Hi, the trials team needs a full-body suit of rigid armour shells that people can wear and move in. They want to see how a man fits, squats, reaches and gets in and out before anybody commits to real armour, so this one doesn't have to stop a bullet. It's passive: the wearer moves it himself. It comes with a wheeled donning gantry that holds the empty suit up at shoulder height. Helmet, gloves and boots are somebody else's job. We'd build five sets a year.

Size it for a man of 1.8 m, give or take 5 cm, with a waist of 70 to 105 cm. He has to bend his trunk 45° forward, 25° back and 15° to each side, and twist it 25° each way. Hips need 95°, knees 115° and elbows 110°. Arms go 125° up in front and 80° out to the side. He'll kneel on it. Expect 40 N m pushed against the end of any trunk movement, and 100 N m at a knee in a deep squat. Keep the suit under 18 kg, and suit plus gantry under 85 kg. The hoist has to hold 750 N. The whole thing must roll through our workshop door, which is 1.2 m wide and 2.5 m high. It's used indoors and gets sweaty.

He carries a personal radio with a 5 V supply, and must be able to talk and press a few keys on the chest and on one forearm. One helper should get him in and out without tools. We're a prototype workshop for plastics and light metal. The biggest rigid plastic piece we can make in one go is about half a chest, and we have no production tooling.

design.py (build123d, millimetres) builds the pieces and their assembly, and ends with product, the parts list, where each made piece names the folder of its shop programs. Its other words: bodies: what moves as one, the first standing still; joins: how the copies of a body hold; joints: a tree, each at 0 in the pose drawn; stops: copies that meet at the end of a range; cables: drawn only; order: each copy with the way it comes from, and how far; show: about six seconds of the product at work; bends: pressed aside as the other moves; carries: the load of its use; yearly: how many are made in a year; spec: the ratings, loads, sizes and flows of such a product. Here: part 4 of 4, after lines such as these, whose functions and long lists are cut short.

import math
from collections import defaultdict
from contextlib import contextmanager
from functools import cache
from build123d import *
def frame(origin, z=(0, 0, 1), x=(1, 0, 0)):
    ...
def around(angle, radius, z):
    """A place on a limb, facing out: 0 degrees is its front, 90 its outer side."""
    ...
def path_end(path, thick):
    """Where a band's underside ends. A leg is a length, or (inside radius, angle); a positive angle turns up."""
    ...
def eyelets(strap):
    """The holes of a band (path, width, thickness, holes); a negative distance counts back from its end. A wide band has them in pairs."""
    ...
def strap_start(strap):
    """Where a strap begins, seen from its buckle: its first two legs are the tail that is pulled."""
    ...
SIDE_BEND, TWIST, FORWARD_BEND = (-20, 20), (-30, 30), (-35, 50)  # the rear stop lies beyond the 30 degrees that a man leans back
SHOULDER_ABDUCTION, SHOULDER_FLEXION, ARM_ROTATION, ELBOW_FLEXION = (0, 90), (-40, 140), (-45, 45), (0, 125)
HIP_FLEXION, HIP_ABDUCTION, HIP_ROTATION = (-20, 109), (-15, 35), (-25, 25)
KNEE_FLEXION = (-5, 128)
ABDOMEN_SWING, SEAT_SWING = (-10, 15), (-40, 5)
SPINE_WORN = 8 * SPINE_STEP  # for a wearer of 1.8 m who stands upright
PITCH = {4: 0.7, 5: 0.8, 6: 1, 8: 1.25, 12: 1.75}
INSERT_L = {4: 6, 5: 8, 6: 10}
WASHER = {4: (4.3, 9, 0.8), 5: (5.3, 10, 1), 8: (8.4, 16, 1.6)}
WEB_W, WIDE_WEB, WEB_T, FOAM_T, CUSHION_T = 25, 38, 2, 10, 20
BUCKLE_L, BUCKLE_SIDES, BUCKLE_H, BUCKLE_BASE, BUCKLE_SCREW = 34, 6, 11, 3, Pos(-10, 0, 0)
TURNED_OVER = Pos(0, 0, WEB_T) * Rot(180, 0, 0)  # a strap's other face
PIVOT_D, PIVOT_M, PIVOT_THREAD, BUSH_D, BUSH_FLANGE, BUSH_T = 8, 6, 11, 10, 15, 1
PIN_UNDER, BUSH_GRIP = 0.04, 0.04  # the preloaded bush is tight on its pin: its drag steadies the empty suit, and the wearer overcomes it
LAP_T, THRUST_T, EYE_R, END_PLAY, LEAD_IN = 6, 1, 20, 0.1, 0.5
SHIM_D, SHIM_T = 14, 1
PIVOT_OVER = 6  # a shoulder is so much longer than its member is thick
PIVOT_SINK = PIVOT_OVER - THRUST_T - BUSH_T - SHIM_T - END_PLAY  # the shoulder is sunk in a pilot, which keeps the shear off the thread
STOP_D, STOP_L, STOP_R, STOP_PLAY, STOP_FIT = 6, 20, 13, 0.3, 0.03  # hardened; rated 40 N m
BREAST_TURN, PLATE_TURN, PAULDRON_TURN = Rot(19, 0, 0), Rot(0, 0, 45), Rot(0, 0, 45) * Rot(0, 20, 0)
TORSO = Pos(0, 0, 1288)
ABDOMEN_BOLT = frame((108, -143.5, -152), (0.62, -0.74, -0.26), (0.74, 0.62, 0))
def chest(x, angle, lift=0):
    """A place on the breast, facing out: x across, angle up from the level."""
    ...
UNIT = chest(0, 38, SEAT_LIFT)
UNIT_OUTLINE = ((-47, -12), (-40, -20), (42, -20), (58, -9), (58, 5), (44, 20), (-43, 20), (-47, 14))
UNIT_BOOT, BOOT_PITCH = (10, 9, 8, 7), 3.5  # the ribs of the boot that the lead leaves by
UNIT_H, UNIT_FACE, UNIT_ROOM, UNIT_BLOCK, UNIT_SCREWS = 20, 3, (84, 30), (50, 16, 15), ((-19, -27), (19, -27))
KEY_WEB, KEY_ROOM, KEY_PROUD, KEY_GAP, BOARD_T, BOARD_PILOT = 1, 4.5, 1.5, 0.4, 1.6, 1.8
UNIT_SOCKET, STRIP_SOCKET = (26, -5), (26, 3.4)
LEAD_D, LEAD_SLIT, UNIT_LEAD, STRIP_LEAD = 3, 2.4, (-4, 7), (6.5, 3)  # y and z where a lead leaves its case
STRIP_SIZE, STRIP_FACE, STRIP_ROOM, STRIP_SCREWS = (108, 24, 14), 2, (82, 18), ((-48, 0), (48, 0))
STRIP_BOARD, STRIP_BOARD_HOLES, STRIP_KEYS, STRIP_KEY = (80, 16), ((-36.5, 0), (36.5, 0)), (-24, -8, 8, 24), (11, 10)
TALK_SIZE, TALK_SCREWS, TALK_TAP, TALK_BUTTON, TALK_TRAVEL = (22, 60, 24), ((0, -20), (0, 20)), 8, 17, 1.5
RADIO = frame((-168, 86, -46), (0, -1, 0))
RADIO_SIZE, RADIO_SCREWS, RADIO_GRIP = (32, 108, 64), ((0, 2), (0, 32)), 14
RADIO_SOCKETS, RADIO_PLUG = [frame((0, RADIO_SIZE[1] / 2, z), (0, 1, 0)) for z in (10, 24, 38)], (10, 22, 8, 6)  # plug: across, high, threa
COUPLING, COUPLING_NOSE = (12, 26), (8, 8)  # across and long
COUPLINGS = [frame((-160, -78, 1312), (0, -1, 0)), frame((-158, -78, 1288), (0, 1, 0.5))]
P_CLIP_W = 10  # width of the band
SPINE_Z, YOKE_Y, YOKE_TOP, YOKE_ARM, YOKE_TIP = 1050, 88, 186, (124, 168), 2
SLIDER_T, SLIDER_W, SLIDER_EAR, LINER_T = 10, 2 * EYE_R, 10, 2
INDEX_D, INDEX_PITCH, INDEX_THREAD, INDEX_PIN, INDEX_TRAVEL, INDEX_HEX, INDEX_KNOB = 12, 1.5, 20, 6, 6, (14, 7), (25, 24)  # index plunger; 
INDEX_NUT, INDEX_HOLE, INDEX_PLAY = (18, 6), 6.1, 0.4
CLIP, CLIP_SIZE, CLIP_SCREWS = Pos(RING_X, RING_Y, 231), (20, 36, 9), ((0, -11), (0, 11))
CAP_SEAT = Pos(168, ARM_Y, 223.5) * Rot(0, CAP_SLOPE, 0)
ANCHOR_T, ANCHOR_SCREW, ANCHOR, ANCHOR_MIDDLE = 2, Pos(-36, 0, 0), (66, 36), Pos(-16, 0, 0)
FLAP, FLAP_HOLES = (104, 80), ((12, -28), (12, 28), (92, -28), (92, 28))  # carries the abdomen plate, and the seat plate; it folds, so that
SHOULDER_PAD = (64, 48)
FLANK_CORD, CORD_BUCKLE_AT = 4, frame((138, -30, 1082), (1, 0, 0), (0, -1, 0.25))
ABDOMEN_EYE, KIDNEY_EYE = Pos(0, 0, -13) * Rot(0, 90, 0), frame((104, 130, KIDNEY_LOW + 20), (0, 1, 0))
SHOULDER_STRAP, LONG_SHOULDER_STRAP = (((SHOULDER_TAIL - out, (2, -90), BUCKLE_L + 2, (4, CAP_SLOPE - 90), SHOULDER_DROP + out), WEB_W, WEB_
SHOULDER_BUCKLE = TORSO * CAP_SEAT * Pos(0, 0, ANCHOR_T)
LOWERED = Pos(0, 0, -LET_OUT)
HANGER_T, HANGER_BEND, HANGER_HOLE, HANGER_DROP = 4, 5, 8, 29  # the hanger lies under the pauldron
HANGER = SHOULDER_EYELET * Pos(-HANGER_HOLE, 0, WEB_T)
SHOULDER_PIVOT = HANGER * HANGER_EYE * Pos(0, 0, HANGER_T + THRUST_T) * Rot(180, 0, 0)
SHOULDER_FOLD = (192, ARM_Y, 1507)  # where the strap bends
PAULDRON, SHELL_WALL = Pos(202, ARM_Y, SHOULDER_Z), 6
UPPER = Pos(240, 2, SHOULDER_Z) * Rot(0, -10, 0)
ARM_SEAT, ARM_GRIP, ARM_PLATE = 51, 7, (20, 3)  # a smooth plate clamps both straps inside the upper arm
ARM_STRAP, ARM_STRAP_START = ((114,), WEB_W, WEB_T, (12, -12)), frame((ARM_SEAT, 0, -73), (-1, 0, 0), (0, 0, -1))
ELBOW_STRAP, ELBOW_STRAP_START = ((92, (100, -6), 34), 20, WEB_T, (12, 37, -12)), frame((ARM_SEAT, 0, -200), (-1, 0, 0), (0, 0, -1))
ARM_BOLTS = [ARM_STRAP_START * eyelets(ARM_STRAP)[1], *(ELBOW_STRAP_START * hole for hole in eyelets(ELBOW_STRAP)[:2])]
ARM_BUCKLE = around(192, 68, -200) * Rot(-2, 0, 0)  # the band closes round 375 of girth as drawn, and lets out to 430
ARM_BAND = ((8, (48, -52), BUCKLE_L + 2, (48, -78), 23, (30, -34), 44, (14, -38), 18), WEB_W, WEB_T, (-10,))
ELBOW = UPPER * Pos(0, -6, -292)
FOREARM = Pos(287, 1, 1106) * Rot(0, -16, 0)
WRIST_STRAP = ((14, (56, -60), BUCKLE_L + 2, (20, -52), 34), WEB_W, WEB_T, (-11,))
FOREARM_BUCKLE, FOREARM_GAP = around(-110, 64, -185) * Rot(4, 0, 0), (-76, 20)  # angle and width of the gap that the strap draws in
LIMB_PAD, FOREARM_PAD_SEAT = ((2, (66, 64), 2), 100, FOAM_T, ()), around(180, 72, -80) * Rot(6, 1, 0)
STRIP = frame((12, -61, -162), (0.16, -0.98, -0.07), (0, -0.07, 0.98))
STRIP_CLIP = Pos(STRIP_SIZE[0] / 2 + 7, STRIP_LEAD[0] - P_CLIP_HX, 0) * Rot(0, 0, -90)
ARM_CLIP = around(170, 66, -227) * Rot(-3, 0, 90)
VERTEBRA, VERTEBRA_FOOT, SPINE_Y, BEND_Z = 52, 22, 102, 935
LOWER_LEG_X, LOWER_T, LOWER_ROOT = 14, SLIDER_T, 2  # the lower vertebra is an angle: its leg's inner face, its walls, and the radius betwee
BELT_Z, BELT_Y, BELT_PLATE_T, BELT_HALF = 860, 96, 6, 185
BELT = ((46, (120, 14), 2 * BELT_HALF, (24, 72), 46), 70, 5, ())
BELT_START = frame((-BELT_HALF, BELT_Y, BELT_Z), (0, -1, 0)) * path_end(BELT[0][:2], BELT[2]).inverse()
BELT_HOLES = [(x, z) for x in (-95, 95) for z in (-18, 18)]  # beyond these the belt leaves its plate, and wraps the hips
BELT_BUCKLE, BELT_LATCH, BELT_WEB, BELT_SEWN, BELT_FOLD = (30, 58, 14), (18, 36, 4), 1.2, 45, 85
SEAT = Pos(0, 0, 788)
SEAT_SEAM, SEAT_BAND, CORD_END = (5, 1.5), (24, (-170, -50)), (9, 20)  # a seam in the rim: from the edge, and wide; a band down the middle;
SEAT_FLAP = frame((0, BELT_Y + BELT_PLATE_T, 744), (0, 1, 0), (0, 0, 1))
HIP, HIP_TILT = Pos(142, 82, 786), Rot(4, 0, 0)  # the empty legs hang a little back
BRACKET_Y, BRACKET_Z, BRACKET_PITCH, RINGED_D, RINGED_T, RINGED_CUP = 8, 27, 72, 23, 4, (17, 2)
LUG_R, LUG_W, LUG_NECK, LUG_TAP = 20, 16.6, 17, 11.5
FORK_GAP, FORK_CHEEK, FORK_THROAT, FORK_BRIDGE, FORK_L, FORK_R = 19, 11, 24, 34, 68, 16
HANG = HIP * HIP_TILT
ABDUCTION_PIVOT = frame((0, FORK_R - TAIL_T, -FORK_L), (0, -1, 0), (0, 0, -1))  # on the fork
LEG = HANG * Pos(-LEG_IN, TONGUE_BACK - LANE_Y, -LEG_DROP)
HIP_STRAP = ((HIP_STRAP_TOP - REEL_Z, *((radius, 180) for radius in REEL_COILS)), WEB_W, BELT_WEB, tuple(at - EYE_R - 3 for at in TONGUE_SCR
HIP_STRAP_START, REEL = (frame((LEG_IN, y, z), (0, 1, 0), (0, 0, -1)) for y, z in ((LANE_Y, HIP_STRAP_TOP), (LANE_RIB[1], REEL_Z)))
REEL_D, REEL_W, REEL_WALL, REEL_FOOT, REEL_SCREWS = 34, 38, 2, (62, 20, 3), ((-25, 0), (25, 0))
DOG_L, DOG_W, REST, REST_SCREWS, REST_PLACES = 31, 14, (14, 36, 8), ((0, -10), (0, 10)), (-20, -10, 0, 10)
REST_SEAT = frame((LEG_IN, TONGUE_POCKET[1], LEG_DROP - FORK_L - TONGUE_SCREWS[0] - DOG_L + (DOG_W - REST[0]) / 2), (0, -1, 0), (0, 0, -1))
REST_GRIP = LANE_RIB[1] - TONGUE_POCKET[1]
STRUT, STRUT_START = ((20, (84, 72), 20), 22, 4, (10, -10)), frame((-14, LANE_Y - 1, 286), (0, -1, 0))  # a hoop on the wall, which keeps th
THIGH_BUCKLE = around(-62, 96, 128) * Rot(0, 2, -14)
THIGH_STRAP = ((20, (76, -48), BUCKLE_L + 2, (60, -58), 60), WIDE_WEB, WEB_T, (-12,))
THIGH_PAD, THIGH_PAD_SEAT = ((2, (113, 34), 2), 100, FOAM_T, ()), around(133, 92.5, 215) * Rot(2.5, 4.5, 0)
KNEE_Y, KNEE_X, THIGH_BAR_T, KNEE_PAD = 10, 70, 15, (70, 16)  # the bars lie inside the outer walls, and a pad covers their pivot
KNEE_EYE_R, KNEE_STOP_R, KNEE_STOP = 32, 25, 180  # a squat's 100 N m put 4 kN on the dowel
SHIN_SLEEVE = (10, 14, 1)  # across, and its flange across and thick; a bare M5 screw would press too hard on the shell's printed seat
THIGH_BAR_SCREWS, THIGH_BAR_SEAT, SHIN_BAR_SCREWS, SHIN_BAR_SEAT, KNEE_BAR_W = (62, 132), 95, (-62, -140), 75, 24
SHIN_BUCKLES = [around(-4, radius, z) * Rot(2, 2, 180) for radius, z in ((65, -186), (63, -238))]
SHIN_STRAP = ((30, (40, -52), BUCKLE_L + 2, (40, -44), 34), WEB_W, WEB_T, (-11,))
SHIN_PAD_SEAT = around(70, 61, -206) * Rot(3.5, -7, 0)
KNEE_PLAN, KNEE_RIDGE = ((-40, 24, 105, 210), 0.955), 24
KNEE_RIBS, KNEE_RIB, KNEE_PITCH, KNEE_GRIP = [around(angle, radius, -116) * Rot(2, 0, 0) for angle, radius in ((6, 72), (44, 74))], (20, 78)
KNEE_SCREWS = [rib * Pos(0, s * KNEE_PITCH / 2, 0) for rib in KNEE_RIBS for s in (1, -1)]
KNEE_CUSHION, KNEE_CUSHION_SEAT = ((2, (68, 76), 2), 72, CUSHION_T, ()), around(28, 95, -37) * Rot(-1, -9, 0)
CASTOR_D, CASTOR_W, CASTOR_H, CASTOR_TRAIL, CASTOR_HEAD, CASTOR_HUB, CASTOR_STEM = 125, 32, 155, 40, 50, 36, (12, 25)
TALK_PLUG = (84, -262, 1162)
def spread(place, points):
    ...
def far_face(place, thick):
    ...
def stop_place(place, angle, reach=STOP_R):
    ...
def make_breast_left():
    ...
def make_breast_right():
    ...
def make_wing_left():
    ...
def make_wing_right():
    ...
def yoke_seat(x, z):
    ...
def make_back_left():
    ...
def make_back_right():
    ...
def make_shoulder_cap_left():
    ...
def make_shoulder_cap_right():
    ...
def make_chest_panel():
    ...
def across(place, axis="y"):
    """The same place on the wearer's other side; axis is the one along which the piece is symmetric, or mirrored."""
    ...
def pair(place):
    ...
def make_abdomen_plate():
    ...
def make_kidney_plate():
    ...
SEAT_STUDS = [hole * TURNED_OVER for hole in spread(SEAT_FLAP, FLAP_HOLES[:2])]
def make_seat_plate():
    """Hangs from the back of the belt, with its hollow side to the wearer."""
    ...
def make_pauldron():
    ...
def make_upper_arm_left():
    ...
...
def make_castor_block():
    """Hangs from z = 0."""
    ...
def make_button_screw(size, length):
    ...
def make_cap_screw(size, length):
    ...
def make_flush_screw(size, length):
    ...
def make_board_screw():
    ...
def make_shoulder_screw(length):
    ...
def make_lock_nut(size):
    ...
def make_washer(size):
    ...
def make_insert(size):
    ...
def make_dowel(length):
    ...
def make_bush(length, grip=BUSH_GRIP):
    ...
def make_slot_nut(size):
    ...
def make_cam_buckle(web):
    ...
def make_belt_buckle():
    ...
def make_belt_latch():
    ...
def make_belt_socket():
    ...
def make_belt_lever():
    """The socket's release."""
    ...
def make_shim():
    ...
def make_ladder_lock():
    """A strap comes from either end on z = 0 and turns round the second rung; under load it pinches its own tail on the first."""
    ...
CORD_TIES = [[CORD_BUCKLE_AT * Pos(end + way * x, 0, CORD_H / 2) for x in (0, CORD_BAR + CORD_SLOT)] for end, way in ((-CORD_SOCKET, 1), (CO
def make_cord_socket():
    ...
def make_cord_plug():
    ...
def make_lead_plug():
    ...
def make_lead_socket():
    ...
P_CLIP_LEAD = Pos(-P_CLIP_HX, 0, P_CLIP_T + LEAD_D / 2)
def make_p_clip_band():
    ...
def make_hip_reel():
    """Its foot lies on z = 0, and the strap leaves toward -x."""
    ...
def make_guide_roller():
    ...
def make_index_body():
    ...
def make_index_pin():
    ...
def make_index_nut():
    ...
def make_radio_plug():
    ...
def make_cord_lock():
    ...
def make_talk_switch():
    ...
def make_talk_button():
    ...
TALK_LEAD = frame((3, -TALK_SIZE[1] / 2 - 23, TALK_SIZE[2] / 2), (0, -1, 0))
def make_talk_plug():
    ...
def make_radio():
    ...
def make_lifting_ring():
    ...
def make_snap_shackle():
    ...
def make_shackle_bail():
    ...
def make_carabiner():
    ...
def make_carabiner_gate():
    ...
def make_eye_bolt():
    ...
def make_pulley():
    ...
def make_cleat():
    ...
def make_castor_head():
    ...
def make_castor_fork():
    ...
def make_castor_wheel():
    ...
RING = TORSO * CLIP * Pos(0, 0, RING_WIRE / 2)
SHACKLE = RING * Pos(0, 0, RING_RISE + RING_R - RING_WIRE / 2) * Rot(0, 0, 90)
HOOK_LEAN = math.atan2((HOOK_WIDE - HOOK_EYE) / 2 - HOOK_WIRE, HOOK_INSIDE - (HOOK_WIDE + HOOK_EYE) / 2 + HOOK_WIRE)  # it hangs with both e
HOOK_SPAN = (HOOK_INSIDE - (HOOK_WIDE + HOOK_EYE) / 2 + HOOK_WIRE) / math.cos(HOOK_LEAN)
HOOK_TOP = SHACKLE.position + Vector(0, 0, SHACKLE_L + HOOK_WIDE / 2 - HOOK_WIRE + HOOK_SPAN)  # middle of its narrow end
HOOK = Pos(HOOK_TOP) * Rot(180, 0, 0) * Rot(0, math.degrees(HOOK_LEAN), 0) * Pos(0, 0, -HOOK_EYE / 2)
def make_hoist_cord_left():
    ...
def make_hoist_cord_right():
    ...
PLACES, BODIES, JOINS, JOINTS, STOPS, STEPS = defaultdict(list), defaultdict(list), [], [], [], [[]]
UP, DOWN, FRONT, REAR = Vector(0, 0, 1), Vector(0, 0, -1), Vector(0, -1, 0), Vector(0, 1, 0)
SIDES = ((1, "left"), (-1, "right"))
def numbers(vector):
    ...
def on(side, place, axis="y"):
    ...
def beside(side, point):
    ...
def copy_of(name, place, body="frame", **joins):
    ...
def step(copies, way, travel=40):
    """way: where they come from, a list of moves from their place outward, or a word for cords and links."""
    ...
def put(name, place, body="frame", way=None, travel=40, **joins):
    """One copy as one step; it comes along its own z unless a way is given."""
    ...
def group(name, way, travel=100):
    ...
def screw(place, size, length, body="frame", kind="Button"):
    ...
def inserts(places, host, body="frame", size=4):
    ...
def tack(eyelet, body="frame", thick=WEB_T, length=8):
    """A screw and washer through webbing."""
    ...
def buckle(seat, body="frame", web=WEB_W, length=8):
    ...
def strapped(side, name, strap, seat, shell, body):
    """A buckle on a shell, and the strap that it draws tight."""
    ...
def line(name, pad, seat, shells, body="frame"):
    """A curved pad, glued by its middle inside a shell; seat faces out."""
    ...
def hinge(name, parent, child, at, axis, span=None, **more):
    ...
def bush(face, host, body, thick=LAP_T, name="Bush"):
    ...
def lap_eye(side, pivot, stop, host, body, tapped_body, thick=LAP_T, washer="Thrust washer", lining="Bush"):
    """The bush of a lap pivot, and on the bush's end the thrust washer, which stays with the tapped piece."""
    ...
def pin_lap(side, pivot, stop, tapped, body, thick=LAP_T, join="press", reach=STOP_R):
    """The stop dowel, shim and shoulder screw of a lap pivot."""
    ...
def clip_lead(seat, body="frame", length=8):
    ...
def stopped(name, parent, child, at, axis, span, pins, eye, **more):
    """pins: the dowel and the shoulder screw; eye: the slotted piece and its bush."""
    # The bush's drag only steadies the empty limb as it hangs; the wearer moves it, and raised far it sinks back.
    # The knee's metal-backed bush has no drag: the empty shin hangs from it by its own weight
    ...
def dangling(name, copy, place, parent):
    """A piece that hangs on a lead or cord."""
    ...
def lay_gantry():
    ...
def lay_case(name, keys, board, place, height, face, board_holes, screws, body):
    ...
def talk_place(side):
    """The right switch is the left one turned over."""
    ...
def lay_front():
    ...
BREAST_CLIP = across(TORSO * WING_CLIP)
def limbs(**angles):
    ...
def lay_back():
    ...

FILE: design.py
def lay_shoulder(side, word, yoke):
    seat = on(side, TORSO * CAP_SEAT)
    with group(f"{word} shoulder cap", UP, 30):
        cap = put(f"Shoulder cap {word}", TORSO)
        inserts([seat * BUCKLE_SCREW], cap)
        inserts([seat * ANCHOR_SCREW], cap, size=6)
    ring = put("Lifting ring", on(side, RING))
    put("Ring clip", on(side, TORSO * CLIP), way=[UP * 8, FRONT * 40])
    for hole in spread(TORSO * CLIP * Pos(0, 0, CLIP_SIZE[2]), CLIP_SCREWS):
        screw(on(side, hole), 5, 60, kind="Cap")
    put("Shoulder pad", on(side, TORSO * frame((sum(YOKE_ARM) / 2, SHOULDER_PAD[1] / 2, YOKE_TOP - LAP_T), DOWN)), travel=20, glue=yoke)
    put("Anchor plate", seat)
    put("Ringed washer", seat * ANCHOR_SCREW * Pos(0, 0, ANCHOR_T))
    screw(seat * ANCHOR_SCREW * Pos(0, 0, ANCHOR_T + RINGED_T - RINGED_CUP[1]), 6, 14)
    return ring, buckle(seat * Pos(0, 0, ANCHOR_T), length=10)


HANGINGS = {1: ("Long shoulder strap", LONG_SHOULDER_STRAP, LOWERED), -1: ("Shoulder strap", SHOULDER_STRAP, Location())}

def lay_arm(side, word, clamp):
    hanger, shoulder, upper, forearm = (f"{word} {link}" for link in ("hanger", "shoulder", "upper arm", "forearm"))
    name, strap, hang = HANGINGS[side]
    at = lambda place, axis="y": on(side, hang * place, axis)
    out, arm_holes = Vector(side, 0, 0), [at(UPPER * ARM_STRAP_START * hole) for hole in eyelets(ARM_STRAP)]
    elbow_holes = [at(UPPER * ELBOW_STRAP_START * hole) for hole in eyelets(ELBOW_STRAP)]
    start, stop = on(side, SHOULDER_BUCKLE * strap_start(strap)), swing(SHOULDER_FLEXION, -1)[0]
    with group(f"{word} arm", out, 60):
        shell = put(f"Upper arm {word}", at(UPPER, "x"), upper)
        elbow_strap = put("Elbow strap", at(UPPER * ELBOW_STRAP_START), upper, travel=20)
        arm_strap = put("Arm strap", at(UPPER * ARM_STRAP_START), upper, travel=20)
        put("Arm plate", at(UPPER * ARM_BOLTS[0] * Pos(0, 0, WEB_T)), upper, travel=20)
        for bolt in ARM_BOLTS:
            screw(at(UPPER * far_face(bolt, ARM_GRIP)), 4, 12, upper)
        with group(forearm, DOWN, 60):
            sleeve_copy = put(f"Forearm {word}", at(FOREARM, "x"), forearm)
            inserts(elbow_holes[2:], sleeve_copy, forearm)
            strapped(side, "Wrist strap", WRIST_STRAP, hang * FOREARM * FOREARM_BUCKLE, sleeve_copy, forearm)
            line("Limb pad", LIMB_PAD, at(FOREARM * FOREARM_PAD_SEAT), sleeve_copy, forearm)
            if side < 0:
                inserts([*spread(KEYPAD, STRIP_SCREWS), KEYPAD * STRIP_CLIP], sleeve_copy, forearm)
                clip_lead(KEYPAD * STRIP_CLIP, forearm)
                lay_case("Keypad case", "Keypad keys", "Keypad board", KEYPAD, STRIP_SIZE[2], STRIP_FACE, STRIP_BOARD_HOLES, STRIP_SCREWS, forearm)
        tack(elbow_holes[2], forearm)
        strapped(side, "Arm band", ARM_BAND, hang * UPPER * ARM_BUCKLE, shell, upper)
        if side < 0:
            inserts([at(UPPER * ARM_CLIP)], shell, upper)
            clip_lead(at(UPPER * ARM_CLIP), upper)
        with group(shoulder, out, 100):
            pauldron = put("Pauldron", at(PAULDRON) * PAULDRON_TURN.inverse(), shoulder)
            inserts(arm_holes[:1], pauldron, shoulder)
            inserts([at(SHOULDER_PIVOT) * Pos(0, 0, -PIVOT_SINK)], pauldron, shoulder, PIVOT_M)
        tack(arm_holes[0], shoulder)
        with group(hanger, -out, 60):
            plate = put("Shoulder hanger", at(HANGER), hanger)
            eye = lap_eye(side, hang * SHOULDER_PIVOT, stop, plate, hanger, shoulder, HANGER_T)
        pins = pin_lap(side, hang * SHOULDER_PIVOT, stop, pauldron, shoulder, HANGER_T, "glue")
        shoulder_strap = put(name, start, way="threaded", clamp=clamp)
        hole = start * eyelets(strap)[0]
        tack(hole * TURNED_OVER, hanger, length=12)
        put("Lock nut M4", hole * Pos(0, 0, WEB_T + HANGER_T), hanger, travel=6)
    abduction = f"{word} shoulder abduction"
    hinge(abduction, "frame", hanger, beside(side, SHOULDER_FOLD), (0, -side, 0), SHOULDER_ABDUCTION, flexes=shoulder_strap)
    stopped(f"{word} shoulder flexion", hanger, shoulder, at(SHOULDER_PIVOT).position, Plane(at(SHOULDER_PIVOT)).z_dir * side, SHOULDER_FLEXION, pins, eye, after={abduction: ARM_CLEAR})
    twist = at(UPPER * ARM_STRAP_START * Pos(ARM_STRAP[0][0] / 2, 0, 1))
    hinge(f"{word} arm rotation", shoulder, upper, twist.position, Plane(twist).x_dir * side, ARM_ROTATION, flexes=arm_strap, after={abduction: ARM_CLEAR})
    hinge(f"{word} elbow", upper, forearm, at(ELBOW).position, Plane(at(ELBOW)).x_dir * -side, ELBOW_FLEXION, flexes=elbow_strap, after={abduction: ARM_CLEAR})


KEYPAD = across(FOREARM, "x") * across(STRIP)
ARM_CLEAR = 20  # abduction at which an arm passes the trunk and the gantry


def lay_pelvis(yoke_eye):
    lugs, front = {}, BELT_PLATE * Pos(0, 0, BELT_PLATE_T)
    with group("pelvis", DOWN, 200):
        put("Belt plate", BELT_PLATE, "pelvis")
        sacrum = put("Sacrum", SACRUM, "pelvis", REAR)
        for seat in spread(front, SACRUM_HOLES):
            screw(seat, 5, 16, "pelvis")
        for side, word in SIDES:
            hip = Pos(beside(side, HIP.position))
            with group(f"{word} hip bracket", FRONT, 30):
                lug = put("Hip lug", hip, "pelvis")
                for face in pair(frame((LUG_W / 2, 0, 0), (1, 0, 0), (0, 1, 0))):
                    lugs[side] = bush(hip * face, lug, "pelvis")
                put("Hip bracket", hip * BRACKET, "pelvis", REAR)
                for seat in LUG_TAPS:
                    screw(hip * seat * Pos(0, 0, LAP_T), 5, 16, "pelvis")
            for seat in spread(hip * BRACKET * Pos(0, 0, LAP_T), RINGED):
                put("Ringed washer", seat, "pelvis")
                screw(seat * Pos(0, 0, RINGED_T - RINGED_CUP[1]), 6, 14, "pelvis")
        with group("belt", FRONT, 60):
            belt = put("Belt", BELT_START, "pelvis")
            for end, half, fitting, shift in zip(BELT_ENDS, ("Belt socket", "Belt buckle"), ("Belt lever", "Belt latch"), (0, BELT_BUCKLE[0])):
                step([catch := copy_of(half, end, "pelvis"), copy_of(fitting, end * Pos(shift, 0, 0), "pelvis")], Plane(end).x_dir)
                put("Belt strap", end * Pos(-BELT_SEWN, 0, -BELT_WEB), "pelvis", "threaded", sew=belt, clamp=catch)
        for seat in spread(front, BELT_HOLES):
            tack(seat, "pelvis", BELT[2], 12)
        with group("lower vertebra", Vector(1, 0, 0), 40):
            lower = put("Lower vertebra", SPINE, "lower vertebra")
            eyes = [lap_eye(1, TWIST_PIVOT, 0, lower, "lower vertebra", "upper vertebra", LOWER_T), lap_eye(1, BEND_PIVOT, BEND_STOP, lower, "lower vertebra", "pelvis", LOWER_T)]
            upper = put("Upper vertebra", SPINE, "upper vertebra")
            twist = pin_lap(1, TWIST_PIVOT, 0, upper, "upper vertebra", LOWER_T)
        bend = pin_lap(1, BEND_PIVOT, BEND_STOP, sacrum, "pelvis", LOWER_T)
    sway = pin_lap(1, SIDE_PIVOT, 0, upper, "upper vertebra", SLIDER_T)
    arms_out = limbs(shoulder_abduction=60)  # the limbs are raised first, so that they pass each other and the gantry's braces
    stopped("trunk side bend", "spine slider", "upper vertebra", SIDE_PIVOT.position, REAR, SIDE_BEND, sway, yoke_eye, after={**arms_out, "trunk forward bend": 45})
    stopped("trunk twist", "upper vertebra", "lower vertebra", TWIST_PIVOT.position, UP, TWIST, twist, eyes[0], after=arms_out)
    stopped("trunk forward bend", "lower vertebra", "pelvis", BEND_PIVOT.position, (-1, 0, 0), FORWARD_BEND, bend, eyes[1], after={**arms_out, **limbs(hip_flexion=25)})
    return lugs, belt


BELT_ENDS = [BELT_START * Rot(0, 0, 180), BELT_START * path_end(BELT[0], BELT[2])]


def lay_hanger(side, word, lug):
    fork, tongue = f"{word} hip fork", f"{word} hip tongue"
    hip, pivot = on(side, HANG, "x"), HANG * ABDUCTION_PIVOT
    with group(f"{word} hanger", DOWN, 40):
        link = put("Hip tongue", on(side, member(pivot, LAP_T / 2), "z"), tongue)
        eye = lap_eye(side, pivot, 180, link, tongue, fork)
        clevis = put("Hip fork", hip, fork, Plane(hip).y_dir)
        spread_stop = pin_lap(side, pivot, 180, clevis, fork)
    lift = put(f"Dowel {HIP_DOWEL}", hip * stop_place(HIP_PIN, 0) * Pos(0, 0, FORK_GAP + FORK_CHEEK - HIP_DOWEL), fork, travel=HIP_DOWEL + 2, press=clevis)
    pin = put(f"Shoulder screw {FORK_GAP + FORK_CHEEK}", hip * HIP_PIN, fork, [Vector(50, 0, 0), FRONT * 400])
    stopped(f"{word} hip flexion", "pelvis", fork, hip.position, (-1, 0, 0), HIP_FLEXION, (lift, pin), lug, after={"seat swing": SEAT_SWING[0]})
    stopped(f"{word} hip abduction", fork, tongue, beside(side, pivot.position), Plane(pivot).z_dir * side, HIP_ABDUCTION, spread_stop, eye, after={f"{word} hip flexion": 70})
    strap = put("Hip strap", on(side, LEG * HIP_STRAP_START), tongue)
    dog = on(side, LEG * HIP_STRAP_START * eyelets(HIP_STRAP)[0] * Pos(0, 0, BELT_WEB))
    put("Hip dog", dog, tongue)
    for seat in DOG_SEATS:
        screw(dog * seat, 4, 12, tongue, "Flush")
    return strap


def lay_leg(side, word, strap):
    tongue, thigh, shin = (f"{word} {name}" for name in ("hip tongue", "thigh", "shin"))
    knee, leg, inward = LEG * KNEE_PIVOT, on(side, LEG, "x"), Vector(-side, 0, 0)
    along = Plane(leg).z_dir
    with group(f"{word} leg", -along, 40):
        shell = put(f"Thigh {word}", on(side, LEG * PLATE_TURN.inverse(), "x"), thigh)
        seats, reel, rest = [on(side, LEG * seat) for seat in STRUT_SEATS], on(side, LEG * REEL), on(side, LEG * REST_SEAT)
        inserts([*seats, *spread(reel, REEL_SCREWS)], shell, thigh)
        put("Thigh strut", on(side, LEG * STRUT_START), thigh, Plane(seats[0]).z_dir + Plane(seats[1]).z_dir, 20)
        for seat in seats:
            screw(seat * Pos(0, 0, STRUT[2]), 4, 10, thigh, "Flush")
        JOINS.append([strap, put("Hip reel", reel, thigh), "linked"])
        for seat in spread(reel * Pos(0, 0, REEL_FOOT[2]), REEL_SCREWS):
            screw(seat, 4, 8, thigh)
        put("Hip rest", rest, thigh, along, 50)
        for seat in spread(far_face(rest, REST_GRIP), REST_SCREWS):
            screw(seat, 4, 12, thigh)
        put(f"Thigh rim {word}", leg, thigh, along + inward * 0.5 + REAR * 0.2, 30, glue=shell)
        bar = put("Thigh bar", on(side, knee * Pos(0, 0, -THIGH_BAR_T / 2)), thigh, inward)
        for z in THIGH_BAR_SCREWS:
            screw(on(side, LEG * knee_place(THIGH_BAR_SEAT, z)), 5, 25, thigh)
        strapped(side, "Thigh strap", THIGH_STRAP, LEG * THIGH_BUCKLE, shell, thigh)
        line("Thigh pad", THIGH_PAD, on(side, LEG * THIGH_PAD_SEAT), shell, thigh)
        with group(shin, [inward * 1, along * -60]):
            greave = put(f"Shin {word}", leg, shin)
            lever = put("Shin bar", on(side, member(knee, LAP_T / 2), "z"), shin, inward)
            knee_eye = lap_eye(side, knee, KNEE_STOP, lever, shin, thigh, washer="Knee washer", lining="Knee bush")
            for z in SHIN_BAR_SCREWS:
                seat = on(side, LEG * knee_place(SHIN_BAR_SEAT, z))
                put("Shin sleeve", seat, shin, travel=10)
                screw(seat * Pos(0, 0, SHIN_SLEEVE[2]), 5, 12, shin)
            for seat in SHIN_BUCKLES:
                strapped(side, "Shin strap", SHIN_STRAP, LEG * seat, greave, shin)
            line("Limb pad", LIMB_PAD, on(side, LEG * SHIN_PAD_SEAT), greave, shin)
            seats = [on(side, LEG * seat * Rot(180, 0, 0)) for seat in KNEE_SCREWS]
            with group(f"{word} knee cap", Plane(on(side, LEG * around(KNEE_RIDGE, 0, 0))).z_dir, 60):
                inserts(seats, cap := put(f"Knee cap {word}", leg, shin), shin, 5)
                line("Knee cushion", KNEE_CUSHION, on(side, LEG * KNEE_CUSHION_SEAT), cap, shin)
            for seat in seats:
                put("Washer M5", seat * Pos(0, 0, KNEE_GRIP), shin, travel=8)
                screw(seat * Pos(0, 0, KNEE_GRIP + WASHER[5][2]), 5, 16, shin)
        pins = pin_lap(side, knee, KNEE_STOP, bar, thigh, reach=KNEE_STOP_R)
        put("Knee pad", on(side, member(knee)), shin, glue=lever)
    twist = on(side, LEG * HIP_STRAP_START * Pos(HIP_STRAP[0][0] / 2, 0, BELT_WEB / 2))
    hinge(f"{word} hip rotation", tongue, thigh, twist.position, along * side, HIP_ROTATION, flexes=strap, after={f"{word} hip flexion": 70})
    stopped(f"{word} knee", thigh, shin, beside(side, knee.position), (1, 0, 0), KNEE_FLEXION, pins, knee_eye)


HIP_DOWEL = 40


def lay_seat(belt):
    with group("seat", REAR, 30):
        inserts(SEAT_STUDS, put("Seat plate", SEAT, "seat"), "seat")
        flap = put("Plate flap", SEAT_FLAP, "pelvis", FRONT)
        for stud in SEAT_STUDS:
            tack(stud, "seat")
    for hole in spread(SEAT_FLAP, FLAP_HOLES[2:]):
        tack(hole, "pelvis")
    put("Lumbar pad", BELT_PLATE * Pos(0, 0, BELT_PLATE_T + BELT[2]), "pelvis", glue=belt)
    hinge("seat swing", "pelvis", "seat", (SEAT_FLAP * Pos(FLAP[0] / 2, 0, 1)).position, (-1, 0, 0), SEAT_SWING, flexes=flap)


CORD_LOCKS, BELT_PULL = {"right cord lock": Pos(-30, 88, 768), "left cord lock": Pos(50, 88, 784)}, Pos(-278, 62, 750)


def lay_out():
    cleats, pulleys = lay_gantry()
    with group("suit", FRONT, 700):
        yoke, yoke_eye = lay_back()
        shoulders = {side: lay_shoulder(side, word, yoke) for side, word in SIDES}
        lugs, belt = lay_pelvis(yoke_eye)
        put("Back pad", TORSO * yoke_seat(0, 0) * Pos(0, 0, LAP_T), glue=yoke)
        for side, word in SIDES:
            lay_leg(side, word, lay_hanger(side, word, lugs[side]))
        lay_seat(belt)
        lay_front()
        for side, word in SIDES:
            lay_arm(side, word, shoulders[side][1])
    for side, word in SIDES:
        put("Shackle bail", on(side, SHACKLE), way=[DOWN * 8, FRONT * 30, UP * 40], linked=shoulders[side][0])
        shackle = put("Snap shackle", on(side, SHACKLE))
        hook = put("Carabiner", on(side, HOOK), way=[Vector(-side * 14, 0, 0), UP * 50], linked=shackle)
        STEPS[-1][-1]["turn"] = {"at": numbers(beside(side, HOOK_TOP + DOWN * HOOK_SPAN)), "axis": [0, side, 0], "angle": round(90 + math.degrees(HOOK_LEAN))}
        put("Carabiner gate", on(side, HOOK), way=FRONT)
        put(f"Hoist cord {word}", Location(), way="tied", tie=[hook, cleats[side]], linked=pulleys[side])
    for name, place in CORD_LOCKS.items():
        dangling(name, "Cord lock", place, "pelvis")
    dangling("belt pull", "Cord lock", BELT_PULL, "pelvis")
    dangling("talk plug", "Talk plug", Pos(TALK_PLUG), "frame")


lay_out()


# ================================================================ Leads and cords

def run(diameter, *legs, finish="black rubber", side=1):
    """Each leg is a body and its points; the cable passes through them in a smooth line."""
    stations = [(body, beside(side, point.position if isinstance(point, Location) else point)) for body, *points in legs for point in points]
    heading = lambda k: (stations[min(k + 1, len(stations) - 1)][1] - stations[max(k - 1, 0)][1]).normalized()
    return {"d": diameter, "finish": finish, "through": [[body, numbers(point), numbers(heading(k))] for k, (body, point) in enumerate(stations)]}


def case_lead(case, room, lead, socket, length, board_z):
    """From outside a case, through its wall, to the socket under its board."""
    return [case * Pos(x, *lead) for x in (length + 8, length, room[0] / 2)] + [case * Pos(*socket, board_z - 1.8)]


def radio_lead(socket):
    return [TORSO * RADIO * RADIO_SOCKETS[socket] * Pos(0, 0, RADIO_PLUG[1] + rise) for rise in (0, 14)]


def talk_lead(switch):
    return [switch * TALK_LEAD * Pos(0, 0, z) for z in (0, 10)]


def clipped(seat, way=1):
    return [seat * P_CLIP_LEAD * Pos(0, way * y, 0) for y in (-P_CLIP_W, 0, P_CLIP_W)]


def coupled(coupling, end):
    """From one end of a coupling outward."""
    return [coupling * Pos(0, 0, end * (COUPLING[1] + out)) for out in (0, 10)]


def cords(side, word):
    upper, forearm = f"{word} upper arm", f"{word} forearm"
    arm, cuff = HANGINGS[side][2] * UPPER, HANGINGS[side][2] * FOREARM
    lanyard = SHACKLE * Pos(-15, 0, 22)
    return [
        run(3, (upper, arm * Pos(-36, -56, -262), arm * Pos(-44, -46, -284)), (forearm, cuff * Pos(-70, 14, -40), cuff * Pos(-66, 24, -66)), side=side),  # inner side of the elbow, ahead of its axis: it slackens as the arm bends
        run(FLANK_CORD, ("abdomen", *(TORSO * ABDOMEN_BOLT * ABDOMEN_EYE * Pos(0, 0, z) for z in (-7, 0, 12)), (124, -95, 1112)), ("frame", (138, -62, 1091), *CORD_TIES[1]), side=side),
        run(FLANK_CORD, ("frame", *CORD_TIES[0][::-1], (140, 20, 1074), (116, 80, 1098), *(TORSO * KIDNEY_EYE * Pos(0, 0, z) for z in (-24, -12, -4))), side=side),
        run(3, ("frame", (172, 96, 1196), (170, 92, 1170)), ("pelvis", (160, 96, 930), (160, 98, 894)), side=side),  # elastic braces of the belt
        run(3, ("frame", (182, 88, 1196), (180, 84, 1172)), ("pelvis", (112, 96, 926), (108, 98, 894)), side=side),
        run(3, ("frame", lanyard, lanyard * Pos(-6, -8, -10), (186, 14, 1540), (196, 8, 1500)), finish="#e0303c plastic", side=side),
    ]


def keypad_lead():
    """A loop hangs under the arm for the shoulder's whole range. From the clip on the upper arm the lead passes the elbow's
    axis beside the strap, and follows the inside of the forearm's wall to the clip at the keypad."""
    arm = lambda *points: [across(UPPER * Pos(point)) for point in points]
    cuff = lambda *points: [across(FOREARM * Pos(point)) for point in points]
    case = case_lead(KEYPAD, STRIP_ROOM, STRIP_LEAD, STRIP_SOCKET, STRIP_SIZE[0] / 2, STRIP_SIZE[2] - STRIP_FACE - KEY_ROOM - BOARD_T)
    return run(LEAD_D, ("frame", *radio_lead(0), (-186, 76, 1348), (-205, 74, 1326), (-208, 68, 1220), (-196, 58, 1120), (-180, 54, 1040), (-194, 58, 1012)),
               ("right upper arm", (-212, 64, 1036), (-222, 72, 1110), (-238, 78, 1166), *clipped(across(UPPER * ARM_CLIP), -1), *arm((38, 59, -246), (45, 48, -266), (46, 15, -292))),
               ("right forearm", *cuff((56, -2, -34), (58, -24, -58), (44, -42, -68), (26, -56, -72)), *clipped(KEYPAD * STRIP_CLIP, -1)[:2], *case[1:]))


SEAT_CORDS = ((-20, 12, 640), (-14, 22, 610), (-6, 48, 590), (2, 76, 576))  # x at the belt; x and z of the free end
CABLES = [
    run(LEAD_D, ("frame", *radio_lead(1), (-166, 44, 1360), (-163, 4, 1358), (-160, -24, 1324), *coupled(COUPLINGS[0], -1)[::-1])),
    run(LEAD_D, ("frame", *coupled(COUPLINGS[0], 1), (-146, -152, 1320), (-128, -192, 1348), *clipped(BREAST_CLIP), *(TORSO * chest(*at, -13) for at in ((-128, 42), (-114, 55), (-56, 54))),
                 (-10, -134, 1476), (22, -138, 1490), (50, -164, 1484), (82, -186, 1461),
                 *case_lead(TORSO * UNIT, UNIT_ROOM, UNIT_LEAD, UNIT_SOCKET, UNIT_OUTLINE[3][0] + len(UNIT_BOOT) * BOOT_PITCH, UNIT_H - UNIT_FACE - KEY_ROOM - BOARD_T))),
    keypad_lead(),
    run(5, ("frame", *radio_lead(2), (-165, 30, 1347), (-161, 4, 1338), *coupled(COUPLINGS[1], 1)[::-1])),
    run(5, ("frame", *coupled(COUPLINGS[1], -1), (-132, -178, 1258), (-100, -226, 1264), (-78, -248, 1284), *talk_lead(talk_place(-1))[::-1])),
    run(7, ("frame", (-22, -150, 1481), (-12, -146, 1492), (12, -146, 1492), (22, -150, 1481))),  # a rubber loop at the neck, which the lead passes
    run(5, ("frame", *talk_lead(talk_place(1)), (78, -264, 1260)), ("talk plug", *(Pos(TALK_PLUG) * Pos(0, 0, z) for z in (0, -40)))),
    *(cable for side, word in SIDES for cable in cords(side, word)),
    run(2.5, ("pelvis", (-192, 88, 826), (-214, 82, 806), (-220, 80, 780), (-202, 80, 772), (-188, 78, 802), (-200, 76, 820), (-236, 78, 816))),  # spare cord at the right hip
    run(2.5, ("pelvis", (-194, 86, 826), (-206, 74, 800), (-208, 74, 782), (-194, 74, 792), (-190, 84, 824))),
    *(run(4, ("pelvis", *(end * Pos(-2, s * BELT[1] / 2, BELT[2]) for s in (-1, 1))), finish="black fabric") for end in BELT_ENDS),  # piping at the belt's ends
    run(4, ("pelvis", (-272, 76, 836), (-284, 62, 816)), ("belt pull", BELT_PULL, BELT_PULL * Pos(0, 0, -20))),  # pull of the belt's release
    *(run(3, ("pelvis", place * Pos(0, -4, 34), place * Pos(0, 0, 12)), (name, place, place * Pos(0, 0, -20))) for name, place in CORD_LOCKS.items()),
    *(run(3, ("pelvis", (x, 84, 796)), ("seat", (x + 8, 94, 730), (end / 2 + 8, 108, 660), (end, 114, low))) for x, end, low in SEAT_CORDS),
    *(run(CORD_END[0], ("seat", (end, 114, low), (end, 114, low - CORD_END[1])), finish="black plastic") for _, end, low in SEAT_CORDS[:2]),
]


def copies(name, piece):
    return [place * piece for place in PLACES[name]]


if __name__ == "__main__":
    assembly = Compound(children=[
        *copies("Gantry leg", make_gantry_leg()),  # Gantry leg
        *copies("Post", make_post()),  # Post
        *copies("Top arm", make_top_arm()),  # Top arm
        *copies("Brace", make_brace()),  # Brace
        *copies("Pivot nub", make_pivot_nub()),  # Pivot nub
        *copies("Boom", make_boom()),  # Boom
        *copies("Gusset", make_gusset()),  # Gusset
        *copies("Tie plate", make_tie_plate()),  # Tie plate
        *copies("End cap", make_end_cap()),  # End cap
        *copies("Cleat", make_cleat()),  # Cleat
        *copies("Castor block", make_castor_block()),  # Castor block
        *copies("Castor head", make_castor_head()),  # Castor head
        *copies("Castor fork", make_castor_fork()),  # Castor fork
        *copies("Castor wheel", make_castor_wheel()),  # Castor wheel
        *copies("Cross beam", make_cross_beam()),  # Cross beam
        *copies("Pulley", make_pulley()),  # Pulley
        *copies("Eye bolt", make_eye_bolt()),  # Eye bolt
        *copies("Back left", make_back_left()),  # Back left
        *copies("Back right", make_back_right()),  # Back right
        *copies("Radio", make_radio()),  # Radio
        *copies("Yoke", make_yoke()),  # Yoke
        *copies("Kidney plate", make_kidney_plate()),  # Kidney plate
        *copies("Spine slider", make_spine_slider()),  # Spine slider
        *copies("Spine guide", make_spine_guide()),  # Spine guide
        *copies("Back pad", make_back_pad()),  # Back pad
        *copies("Breast left", make_breast_left()),  # Breast left
        *copies("Breast right", make_breast_right()),  # Breast right
        *copies("Chest panel", make_chest_panel()),  # Chest panel
        *copies("Wing left", make_wing_left()),  # Wing left
        *copies("Side bar", make_side_bar()),  # Side bar
        *copies("Wing strap", make_wing_strap()),  # Wing strap
        *copies("Waist strap", make_waist_strap()),  # Waist strap
        *copies("Strap tail", make_strap_tail()),  # Strap tail
        *copies("Talk switch", make_talk_switch()),  # Talk switch
        *copies("Talk button", make_talk_button()),  # Talk button
        *copies("Wing right", make_wing_right()),  # Wing right
        *copies("Control case", make_control_case()),  # Control case
        *copies("Control keys", make_control_keys()),  # Control keys
        *copies("Control board", make_control_board()),  # Control board
        *copies("Board screw", make_board_screw()),  # Board screw
        *copies("Chest pad", make_chest_pad()),  # Chest pad
        *copies("Abdomen plate", make_abdomen_plate()),  # Abdomen plate
        *copies("Belt strap", make_belt_strap()),  # Belt strap
        *copies("Belt socket", make_belt_socket()),  # Belt socket
        *copies("Plate flap", make_plate_flap()),  # Plate flap
        *copies("Shoulder cap left", make_shoulder_cap_left()),  # Shoulder cap left
        *copies("Lifting ring", make_lifting_ring()),  # Lifting ring
        *copies("Ring clip", make_ring_clip()),  # Ring clip
        *copies("Shoulder pad", make_shoulder_pad()),  # Shoulder pad
        *copies("Anchor plate", make_anchor_plate()),  # Anchor plate
        *copies("Side strap", make_side_strap()),  # Side strap
        *copies("Shoulder cap right", make_shoulder_cap_right()),  # Shoulder cap right
        *copies("Belt plate", make_belt_plate()),  # Belt plate
        *copies("Sacrum", make_sacrum()),  # Sacrum
        *copies("Hip lug", make_hip_lug()),  # Hip lug
        *copies("Hip bracket", make_hip_bracket()),  # Hip bracket
        *copies("Ringed washer", make_ringed_washer()),  # Ringed washer
        *copies("Belt", make_belt()),  # Belt
        *copies("Belt buckle", make_belt_buckle()),  # Belt buckle

        *copies("Belt latch", make_belt_latch()),  # Belt latch
        *copies("Lower vertebra", make_lower_vertebra()),  # Lower vertebra
        *copies("Upper vertebra", make_upper_vertebra()),  # Upper vertebra
        *copies("Thigh left", make_thigh_left()),  # Thigh left
        *copies("Thigh strut", make_thigh_strut()),  # Thigh strut
        *copies("Hip tongue", make_hip_tongue()),  # Hip tongue
        *copies("Thigh rim left", make_thigh_rim_left()),  # Thigh rim left
        *copies("Thigh bar", make_thigh_bar()),  # Thigh bar
        *copies("Thigh strap", make_thigh_strap()),  # Thigh strap
        *copies("Thigh pad", make_thigh_pad()),  # Thigh pad
        *copies("Shin left", make_shin_left()),  # Shin left
        *copies("Shin bar", make_shin_bar()),  # Shin bar
        *copies("Shin sleeve", make_shin_sleeve()),  # Shin sleeve
        *copies("Shin strap", make_shin_strap()),  # Shin strap
        *copies("Limb pad", make_limb_pad()),  # Limb pad
        *copies("Knee cap left", make_knee_cap_left()),  # Knee cap left
        *copies("Hip fork", make_hip_fork()),  # Hip fork
        *copies("Thigh right", make_thigh_right()),  # Thigh right
        *copies("Thigh rim right", make_thigh_rim_right()),  # Thigh rim right
        *copies("Shin right", make_shin_right()),  # Shin right
        *copies("Knee cap right", make_knee_cap_right()),  # Knee cap right
        *copies("Seat plate", make_seat_plate()),  # Seat plate
        *copies("Back skirt", make_back_skirt()),  # Back skirt
        *copies("Abdomen strap", make_abdomen_strap()),  # Abdomen strap
        *copies("Hip strap", make_hip_strap()),  # Hip strap
        *copies("Arm plate", make_arm_plate()),  # Arm plate
        *copies("Knee pad", make_knee_pad()),  # Knee pad
        *copies("Knee washer", make_knee_washer()),  # Knee washer
        *copies("Thrust washer", make_thrust_washer()),  # Thrust washer
        *copies("Belt lever", make_belt_lever()),  # Belt lever
        *copies("Latch tongue", make_latch_tongue()),  # Latch tongue
        *copies("Guide liner", make_guide_liner()),  # Guide liner
        *copies("Hip dog", make_hip_dog()),  # Hip dog
        *copies("Hip rest", make_hip_rest()),  # Hip rest
        *copies("Hip reel", make_hip_reel()),  # Hip reel
        *copies("Knee cushion", make_knee_cushion()),  # Knee cushion
        *copies("Ladder lock", make_ladder_lock()),  # Ladder lock
        *copies("Cord socket", make_cord_socket()),  # Cord socket
        *copies("Cord plug", make_cord_plug()),  # Cord plug
        *copies("Lead socket", make_lead_socket()),  # Lead socket
        *copies("Lead plug", make_lead_plug()),  # Lead plug
        *copies("P-clip", make_p_clip_band()),  # P-clip
        *copies("Shim", make_shim()),  # Shim
        *copies("Guide roller", make_guide_roller()),  # Guide roller
        *copies("Index body", make_index_body()),  # Index body
        *copies("Index pin", make_index_pin()),  # Index pin
        *copies("Index nut", make_index_nut()),  # Index nut
        *copies("Radio plug", make_radio_plug()),  # Radio plug
        *copies("Lumbar pad", make_lumbar_pad()),  # Lumbar pad
        *copies("Upper arm left", make_upper_arm_left()),  # Upper arm left
        *copies("Elbow strap", make_elbow_strap()),  # Elbow strap
        *copies("Forearm left", make_forearm_left()),  # Forearm left
        *copies("Wrist strap", make_wrist_strap()),  # Wrist strap
        *copies("Arm strap", make_arm_strap()),  # Arm strap
        *copies("Arm band", make_arm_band()),  # Arm band
        *copies("Pauldron", make_pauldron()),  # Pauldron
        *copies("Shoulder hanger", make_shoulder_hanger()),  # Shoulder hanger
        *copies("Long shoulder strap", make_long_shoulder_strap()),  # Long shoulder strap
        *copies("Upper arm right", make_upper_arm_right()),  # Upper arm right
        *copies("Forearm right", make_forearm_right()),  # Forearm right
        *copies("Keypad case", make_keypad_case()),  # Keypad case
        *copies("Keypad keys", make_keypad_keys()),  # Keypad keys
        *copies("Keypad board", make_keypad_board()),  # Keypad board
        *copies("Shoulder strap", make_shoulder_strap()),  # Shoulder strap
        *copies("Shackle bail", make_shackle_bail()),  # Shackle bail
        *copies("Snap shackle", make_snap_shackle()),  # Snap shackle
        *copies("Carabiner", make_carabiner()),  # Carabiner
        *copies("Carabiner gate", make_carabiner_gate()),  # Carabiner gate
        *copies("Hoist cord left", make_hoist_cord_left()),  # Hoist cord left
        *copies("Hoist cord right", make_hoist_cord_right()),  # Hoist cord right
        *copies("Cord lock", make_cord_lock()),  # Cord lock
        *copies("Talk plug", make_talk_plug()),  # Talk plug
        *copies("Bush 5.5", make_bush(5.5)),  # Bush 5.5
        *copies("Bush 7.5", make_bush(7.5)),  # Bush 7.5
        *copies("Bush 11.5", make_bush(11.5)),  # Bush 11.5
        *copies("Knee bush 7.5", make_bush(7.5, -PIN_UNDER)),  # Knee bush 7.5
        *copies("Button screw M4x6", make_button_screw(4, 6)),  # Button screw M4x6
        *copies("Button screw M4x8", make_button_screw(4, 8)),  # Button screw M4x8
        *copies("Button screw M4x10", make_button_screw(4, 10)),  # Button screw M4x10
        *copies("Button screw M4x12", make_button_screw(4, 12)),  # Button screw M4x12
        *copies("Button screw M4x16", make_button_screw(4, 16)),  # Button screw M4x16
        *copies("Button screw M4x20", make_button_screw(4, 20)),  # Button screw M4x20
        *copies("Button screw M5x12", make_button_screw(5, 12)),  # Button screw M5x12
        *copies("Button screw M5x16", make_button_screw(5, 16)),  # Button screw M5x16
        *copies("Button screw M5x25", make_button_screw(5, 25)),  # Button screw M5x25
        *copies("Button screw M5x30", make_button_screw(5, 30)),  # Button screw M5x30
        *copies("Button screw M6x14", make_button_screw(6, 14)),  # Button screw M6x14
        *copies("Button screw M8x16", make_button_screw(8, 16)),  # Button screw M8x16
        *copies("Button screw M8x60", make_button_screw(8, 60)),  # Button screw M8x60
        *copies("Cam buckle 25", make_cam_buckle(25)),  # Cam buckle 25
        *copies("Cam buckle 38", make_cam_buckle(38)),  # Cam buckle 38
        *copies("Cap screw M5x20", make_cap_screw(5, 20)),  # Cap screw M5x20
        *copies("Cap screw M5x60", make_cap_screw(5, 60)),  # Cap screw M5x60
        *copies("Cap screw M8x25", make_cap_screw(8, 25)),  # Cap screw M8x25
        *copies("Cap screw M8x100", make_cap_screw(8, 100)),  # Cap screw M8x100
        *copies("Dowel 20", make_dowel(20)),  # Dowel 20
        *copies("Dowel 40", make_dowel(40)),  # Dowel 40
        *copies("Flush screw M4x8", make_flush_screw(4, 8)),  # Flush screw M4x8
        *copies("Flush screw M4x10", make_flush_screw(4, 10)),  # Flush screw M4x10
        *copies("Flush screw M4x12", make_flush_screw(4, 12)),  # Flush screw M4x12
        *copies("Insert M4", make_insert(4)),  # Insert M4
        *copies("Insert M5", make_insert(5)),  # Insert M5
        *copies("Insert M6", make_insert(6)),  # Insert M6
        *copies("Lock nut M4", make_lock_nut(4)),  # Lock nut M4
        *copies("Shoulder screw 10", make_shoulder_screw(10)),  # Shoulder screw 10
        *copies("Shoulder screw 12", make_shoulder_screw(12)),  # Shoulder screw 12
        *copies("Shoulder screw 16", make_shoulder_screw(16)),  # Shoulder screw 16
        *copies("Shoulder screw 30", make_shoulder_screw(30)),  # Shoulder screw 30
        *copies("Slot nut M5", make_slot_nut(5)),  # Slot nut M5
        *copies("Slot nut M8", make_slot_nut(8)),  # Slot nut M8
        *copies("Washer M4", make_washer(4)),  # Washer M4
        *copies("Washer M5", make_washer(5)),  # Washer M5
        *copies("Washer M8", make_washer(8)),  # Washer M8
    ])


def made(material, finish, *names):
    return {name: {"folder": name.lower().replace(" ", "_"), "material": material, "finish": finish} for name in names}


def both(*names):
    return [f"{name} {word}" for name in names for _, word in SIDES]


def bought(name, material, finish, grams, *threads, fine=None):
    listed = [{"male": male, "d": size, "pitch": (fine or {}).get(size, PITCH[size]), "from": list(start), "to": list(end)} for male, size, start, end in threads]
    return {"bought": name, "material": material, "finish": finish, "grams": grams, **({"threads": listed} if listed else {})}


def stoop(angle):
    """The slider draws out as the trunk turns about the wearer's own backbone."""
    return {"trunk forward bend": angle, "spine length": round(SPINE_WORN - 2 * SPINE_Y * math.sin(math.radians(angle / 2)))}


def stride(leading, trailing):
    return {**limbs(shoulder_abduction=ARM_CLEAR), f"{leading} hip flexion": 60, f"{leading} knee": 70, f"{trailing} hip flexion": -8, f"{trailing} knee": 10,
            f"{trailing} shoulder flexion": 45, f"{trailing} elbow": 70, f"{leading} shoulder flexion": -20, f"{leading} elbow": 20}


STANDARDS = {"Button screw": "ISO7380", "Cap screw": "ISO4762", "Flush screw": "ISO10642", "Lock nut": "ISO10511", "Washer": "ISO7089"}
CASTOR, BELT_CATCH = "swivel castor, stem or bolt hole 125 x 32, M12 x 25, brake, 100 kg", "quick-release belt buckle, male half, with adjuster and webbing clip, 50 mm"
TALK_SWITCH, CARABINER = "push-to-talk switch U-94, 5 V, sealed, with headset socket and radio lead", "spring hook 60 x 6, zinc steel, 120 kg"
BELT_SOCKET, INDEX = "quick-release belt buckle, female half, with adjuster and webbing clip, 50 mm", "index plunger M12x1.5, pin 6, travel 6, with rest position"
SNAP_SHACKLE, PULLEY = "swivel snap shackle 70 mm, 400 kg", "single pulley 30 mm on an M8 eye bolt, 120 kg"
SIDE_RELEASE, BREAKAWAY = "side-release buckle 15 mm, acetal, black", "keyed breakaway coupling, 6 pole, in line, moulded on its lead"

product = {
    "name": "Passive armour suit in its donning gantry",
    "yearly": 5,
    "pieces": {
        **made("PA12", "#2e302f paint", *both("Breast", "Wing", "Back", "Shoulder cap"), "Pauldron"),
        **made("PA12", "#1d1f1e paint", *both("Upper arm", "Forearm", "Thigh", "Thigh rim", "Shin", "Knee cap"), "Abdomen plate", "Kidney plate", "Seat plate", "Control case", "Keypad case"),
        **made("PA12", "black plastic", "Spine guide"),
        **made("rubber", "#363837 rubber", "Chest panel"),
        **made("silicone", "#2a2c2b rubber", "Control keys", "Keypad keys"),
        **made("FR4", "green plastic", "Control board", "Keypad board"),
        **made("fabric", "black fabric", "Shoulder strap", "Long shoulder strap", "Belt strap", "Abdomen strap", "Hip strap", "Back skirt", "Arm strap", "Arm band", "Elbow strap", "Wrist strap", "Thigh strap", "Shin strap", "Side strap", "Waist strap", "Wing strap", "Strap tail", "Plate flap", "Belt"),
        **made("foam", "black foam", "Lumbar pad", "Chest pad", "Back pad", "Shoulder pad", "Limb pad", "Thigh pad", "Knee pad", "Knee cushion"),
        **made("acetal (POM)", "black plastic", "Thrust washer", "Knee washer", "Guide liner"),
        **made("aluminium 5052-H32", "#242524 anodised aluminium", "Yoke", "Shoulder hanger", "Anchor plate", "Thigh strut"),
        **made("aluminium 6061-T6", "#242524 anodised aluminium", "Ring clip", "Side bar", "Spine slider", "Upper vertebra", "Lower vertebra", "Sacrum", "Belt plate", "Hip bracket", "Hip lug", "Hip fork", "Hip tongue",
               "Hip dog", "Hip rest", "Latch tongue", "Arm plate", "Thigh bar", "Shin bar", "Pivot nub", "Gusset", "Tie plate", "End cap", "Castor block"),
        **made("aluminium 6063-T6", "#242524 anodised aluminium", "Gantry leg", "Top arm", "Post", "Cross beam", "Brace", "Boom"),
        **made("stainless steel 304", "stainless steel", "Ringed washer", "Shin sleeve"),
        # The suit's screws, washers and lock nuts are stainless, against sweat; those of M8 and M5x20 are the gantry's
        **{name: {"bought": f"{STANDARDS[kind]} {size}", "finish": "blackened steel" if size.startswith("M8") or size == "M5x20" else "stainless steel"} for name in PLACES for kind, _, size in [name.rpartition(" ")] if kind in STANDARDS},
        **{f"Insert M{size}": {"bought": f"INSERT M{size}x{length}"} for size, length in INSERT_L.items()},
        **{f"Dowel {length}": bought(f"hardened dowel pin {STOP_D} m6 x {length}, steel, ISO 8734", "hardened steel, 60 HRC", "ground steel", grams) for length, grams in ((STOP_L, 4.4), (HIP_DOWEL, 8.9))},
        "Board screw": {"bought": "TAPPING 2.2x6.5"},
        **{f"Bush {length}": bought(f"preloaded flanged plain bush 8 x 10 x {length}, flange 15, plastic", "filled pa6 with solid lubricant", "black plastic", grams)
           for length, grams in ((5.5, 0.45), (7.5, 0.45), (11.5, 0.6))},
        "Knee bush 7.5": bought("metal-backed flanged plain bush 8 x 10 x 7.5, flange 15, PTFE lining", "tinned steel with a bronze and PTFE lining", "steel", 2.4),
        **{f"Shoulder screw {length}": bought(f"shoulder screw 8 x {length}, M6, 12.9", "alloy steel 12.9", "blackened steel", grams, (True, PIVOT_M, (0, 0, -2.6), (0, 0, -PIVOT_THREAD)))
           for length, grams in ((HANGER_T + PIVOT_OVER, 11), (LAP_T + PIVOT_OVER, 12), (SLIDER_T + PIVOT_OVER, 13), (FORK_GAP + FORK_CHEEK, 19))},
        **{f"Slot nut M{size}": bought(f"T-slot nut for profile, slot 8, M{size}, drop-in with ball, steel", "mild steel", "zinc steel", grams, (False, size, (0, 0, 1.2), (0, 0, -6.4))) for size, grams in ((5, 14.3), (8, 12.6))},
        **{f"Cam buckle {web}": bought(f"cam buckle clip for {web} mm webbing, screw-on", "zinc", "blackened steel", grams) for web, grams in ((WEB_W, 32), (WIDE_WEB, 46))},
        "Belt buckle": bought(BELT_CATCH, "aluminium 7075-T6", "black paint", 28),
        "Belt latch": bought(BELT_CATCH, "stainless steel 304", "chrome", 20),
        "Belt socket": bought(BELT_SOCKET, "aluminium 7075-T6", "black paint", 40),
        "Belt lever": bought(BELT_SOCKET, "stainless steel 304", "chrome", 7),
        "Shim": bought(f"shim ring {PIVOT_D} x {SHIM_D} x {SHIM_T}, steel, DIN 988", "steel strip, cold rolled", "steel", 0.8),
        "Ladder lock": bought(f"double ladder lock, webbing clip for {WEB_W} mm", "aluminium 7075-T6", "black paint", 7),
        "Cord socket": bought(SIDE_RELEASE, "acetal (POM)", "black plastic", 1.3),
        "Cord plug": bought(SIDE_RELEASE, "acetal (POM)", "black plastic", 1.1),
        "Lead socket": bought(BREAKAWAY, "PA6", "black plastic", 5),
        "Lead plug": bought(BREAKAWAY, "PA6", "black plastic", 5),
        "P-clip": bought(f"nylon P-clip {LEAD_D} mm, {P_CLIP_W} wide, M4, black", "PA6", "black plastic", 0.5),
        "Hip reel": bought(f"webbing retractor for {WEB_W} mm, constant force 30 N, 180 travel to its end stop, screw-on", "PA6-GF30", "black plastic", 60),
        "Guide roller": {"bought": "BEARING 625"},
        "Index body": bought(INDEX, "zinc steel", "zinc steel", 16, (True, INDEX_D, (0, 0, -1), (0, 0, -INDEX_THREAD)), fine={INDEX_D: INDEX_PITCH}),
        "Index pin": bought(INDEX, "steel pin, blackened, with a pa6 knob", "black", 16),
        "Index nut": bought("thin nut M12x1.5, ISO 8675", "mild steel", "zinc steel", 8, (False, INDEX_D, (0, 0, 0), (0, 0, INDEX_NUT[1])), fine={INDEX_D: INDEX_PITCH}),
        "Radio plug": bought("keyed circular plug M8, 6 pole, moulded on its lead", "PA6", "black plastic", 5, (True, RADIO_PLUG[2], (0, 0, -RADIO_PLUG[3]), (0, 0, 0)), fine={RADIO_PLUG[2]: 1}),
        "Talk switch": bought(TALK_SWITCH, "PA6", "#303231 plastic", 55, *[(False, 4, (x, y, z), (x, y, z + TALK_TAP)) for x, y in TALK_SCREWS for z in (0, TALK_SIZE[2] - TALK_TAP)]),
        "Talk button": bought(TALK_SWITCH, "PA6", "black plastic", 4),
        "Radio": bought("personal radio with protected battery, one audio socket and two serial data sockets, fused 5 V 0.5 A", "aluminium A380", "#3a3c3a paint", 380, *[(False, 4, (x, y, 0), (x, y, 8)) for x, y in RADIO_SCREWS],
                        *[(False, RADIO_PLUG[2], socket.position, (socket * Pos(0, 0, -RADIO_PLUG[3] - 1)).position) for socket in RADIO_SOCKETS], fine={RADIO_PLUG[2]: 1}),
        "Lifting ring": bought("welded D-ring 30 x 5", "mild steel", "blackened steel", 16),
        "Snap shackle": bought(SNAP_SHACKLE, "stainless steel 316", "blackened steel", 50),
        "Shackle bail": bought(SNAP_SHACKLE, "stainless steel 316", "blackened steel", 8),
        "Cord lock": bought("cord lock for 4 mm cord", "acetal (POM)", "black plastic", 4),
        "Talk plug": bought("radio plug, 6 pole, in line", "PA6", "#2a2c2b plastic", 30),
        "Carabiner": bought(CARABINER, "mild steel", "zinc steel", 22),
        "Carabiner gate": bought(CARABINER, "mild steel", "zinc steel", 6),
        "Eye bolt": bought(PULLEY, "forged steel C15E", "zinc steel", 47, (True, 8, (0, 0, -13), (0, 0, 0))),
        "Pulley": bought(PULLEY, "stainless steel 304", "stainless steel", 60),
        "Cleat": bought("horn cleat 110 mm", "aluminium A356", "#4a4c4b paint", 45),
        **{name: bought("braided polyester cord 4 mm, 350 kg", "polyester", "#e0303c plastic", 28) for name in both("Hoist cord")},
        "Castor head": bought(CASTOR, "zinc steel", "zinc steel", 82, (True, CASTOR_STEM[0], (0, 0, 0), (0, 0, CASTOR_STEM[1]))),
        "Castor fork": bought(CASTOR, "zinc steel", "blackened steel", 250),
        "Castor wheel": bought(CASTOR, "rubber", "grey", 360),
    },
    "bodies": BODIES,
    "joins": JOINS,
    "joints": JOINTS,
    "stops": STOPS,
    "order": STEPS[0],
    "bends": [["Back skirt-1", copy] for copy in ("Belt plate-1", "Belt-1")],  # the belt pushes it aside as the spine is shortened
    "carries": [{"on": ["Yoke-1"], "newtons": 750}],  # the hoist is for the empty suit: five times its weight
    # One rail: 5 V, 0.5 A from the radio's battery. Its two data sockets feed the control board and the forearm keypad (5 mA each,
    # socket J1: 5 V, ground, transmit, receive); on each a microcontroller reads the keys. The wearer's headset plugs into the top
    # of a talk switch, whose lead carries microphone, earphone and the key: the right one's to the radio's audio socket, the left
    # one's to a free plug for a second radio. There is no motor, brake, encoder or stop button.
    # The small plugs of both boards, and the knots and eyes at the ends of the loose cords, are not drawn
    "cables": CABLES,
    "show": [
        {"move": {**limbs(shoulder_abduction=ARM_CLEAR), "spine lock": INDEX_TRAVEL}, "seconds": 0.4},
        {"move": {"spine length": SPINE_WORN}, "seconds": 0.6},
        {"move": {**stride("left", "right"), "seat swing": -20}, "seconds": 1.1},
        {"move": stride("right", "left"), "seconds": 1.2},
        {"move": {**limbs(shoulder_abduction=60, shoulder_flexion=70, arm_rotation=25, elbow=100, hip_flexion=45, knee=70), **stoop(20), "abdomen swing": 10, "right talk": TALK_TRAVEL}, "seconds": 1.2},
        {"move": {**limbs(hip_abduction=10, hip_rotation=15, arm_rotation=-20), "trunk twist": 16, "trunk side bend": 8, "right talk": 0}, "seconds": 0.9},
        {"move": {**limbs(hip_abduction=0, hip_rotation=0), "trunk twist": 0, "trunk side bend": 0, **stoop(0)}, "seconds": 0.7},
        {"move": {"spine length": 0}, "seconds": 0.5},
        {"move": {joint["name"]: 0 for joint in JOINTS if "range" in joint and not joint.get("slack")}, "seconds": 1},
    ],
    "spec": {"grams": 72000, "volts": 5},
}
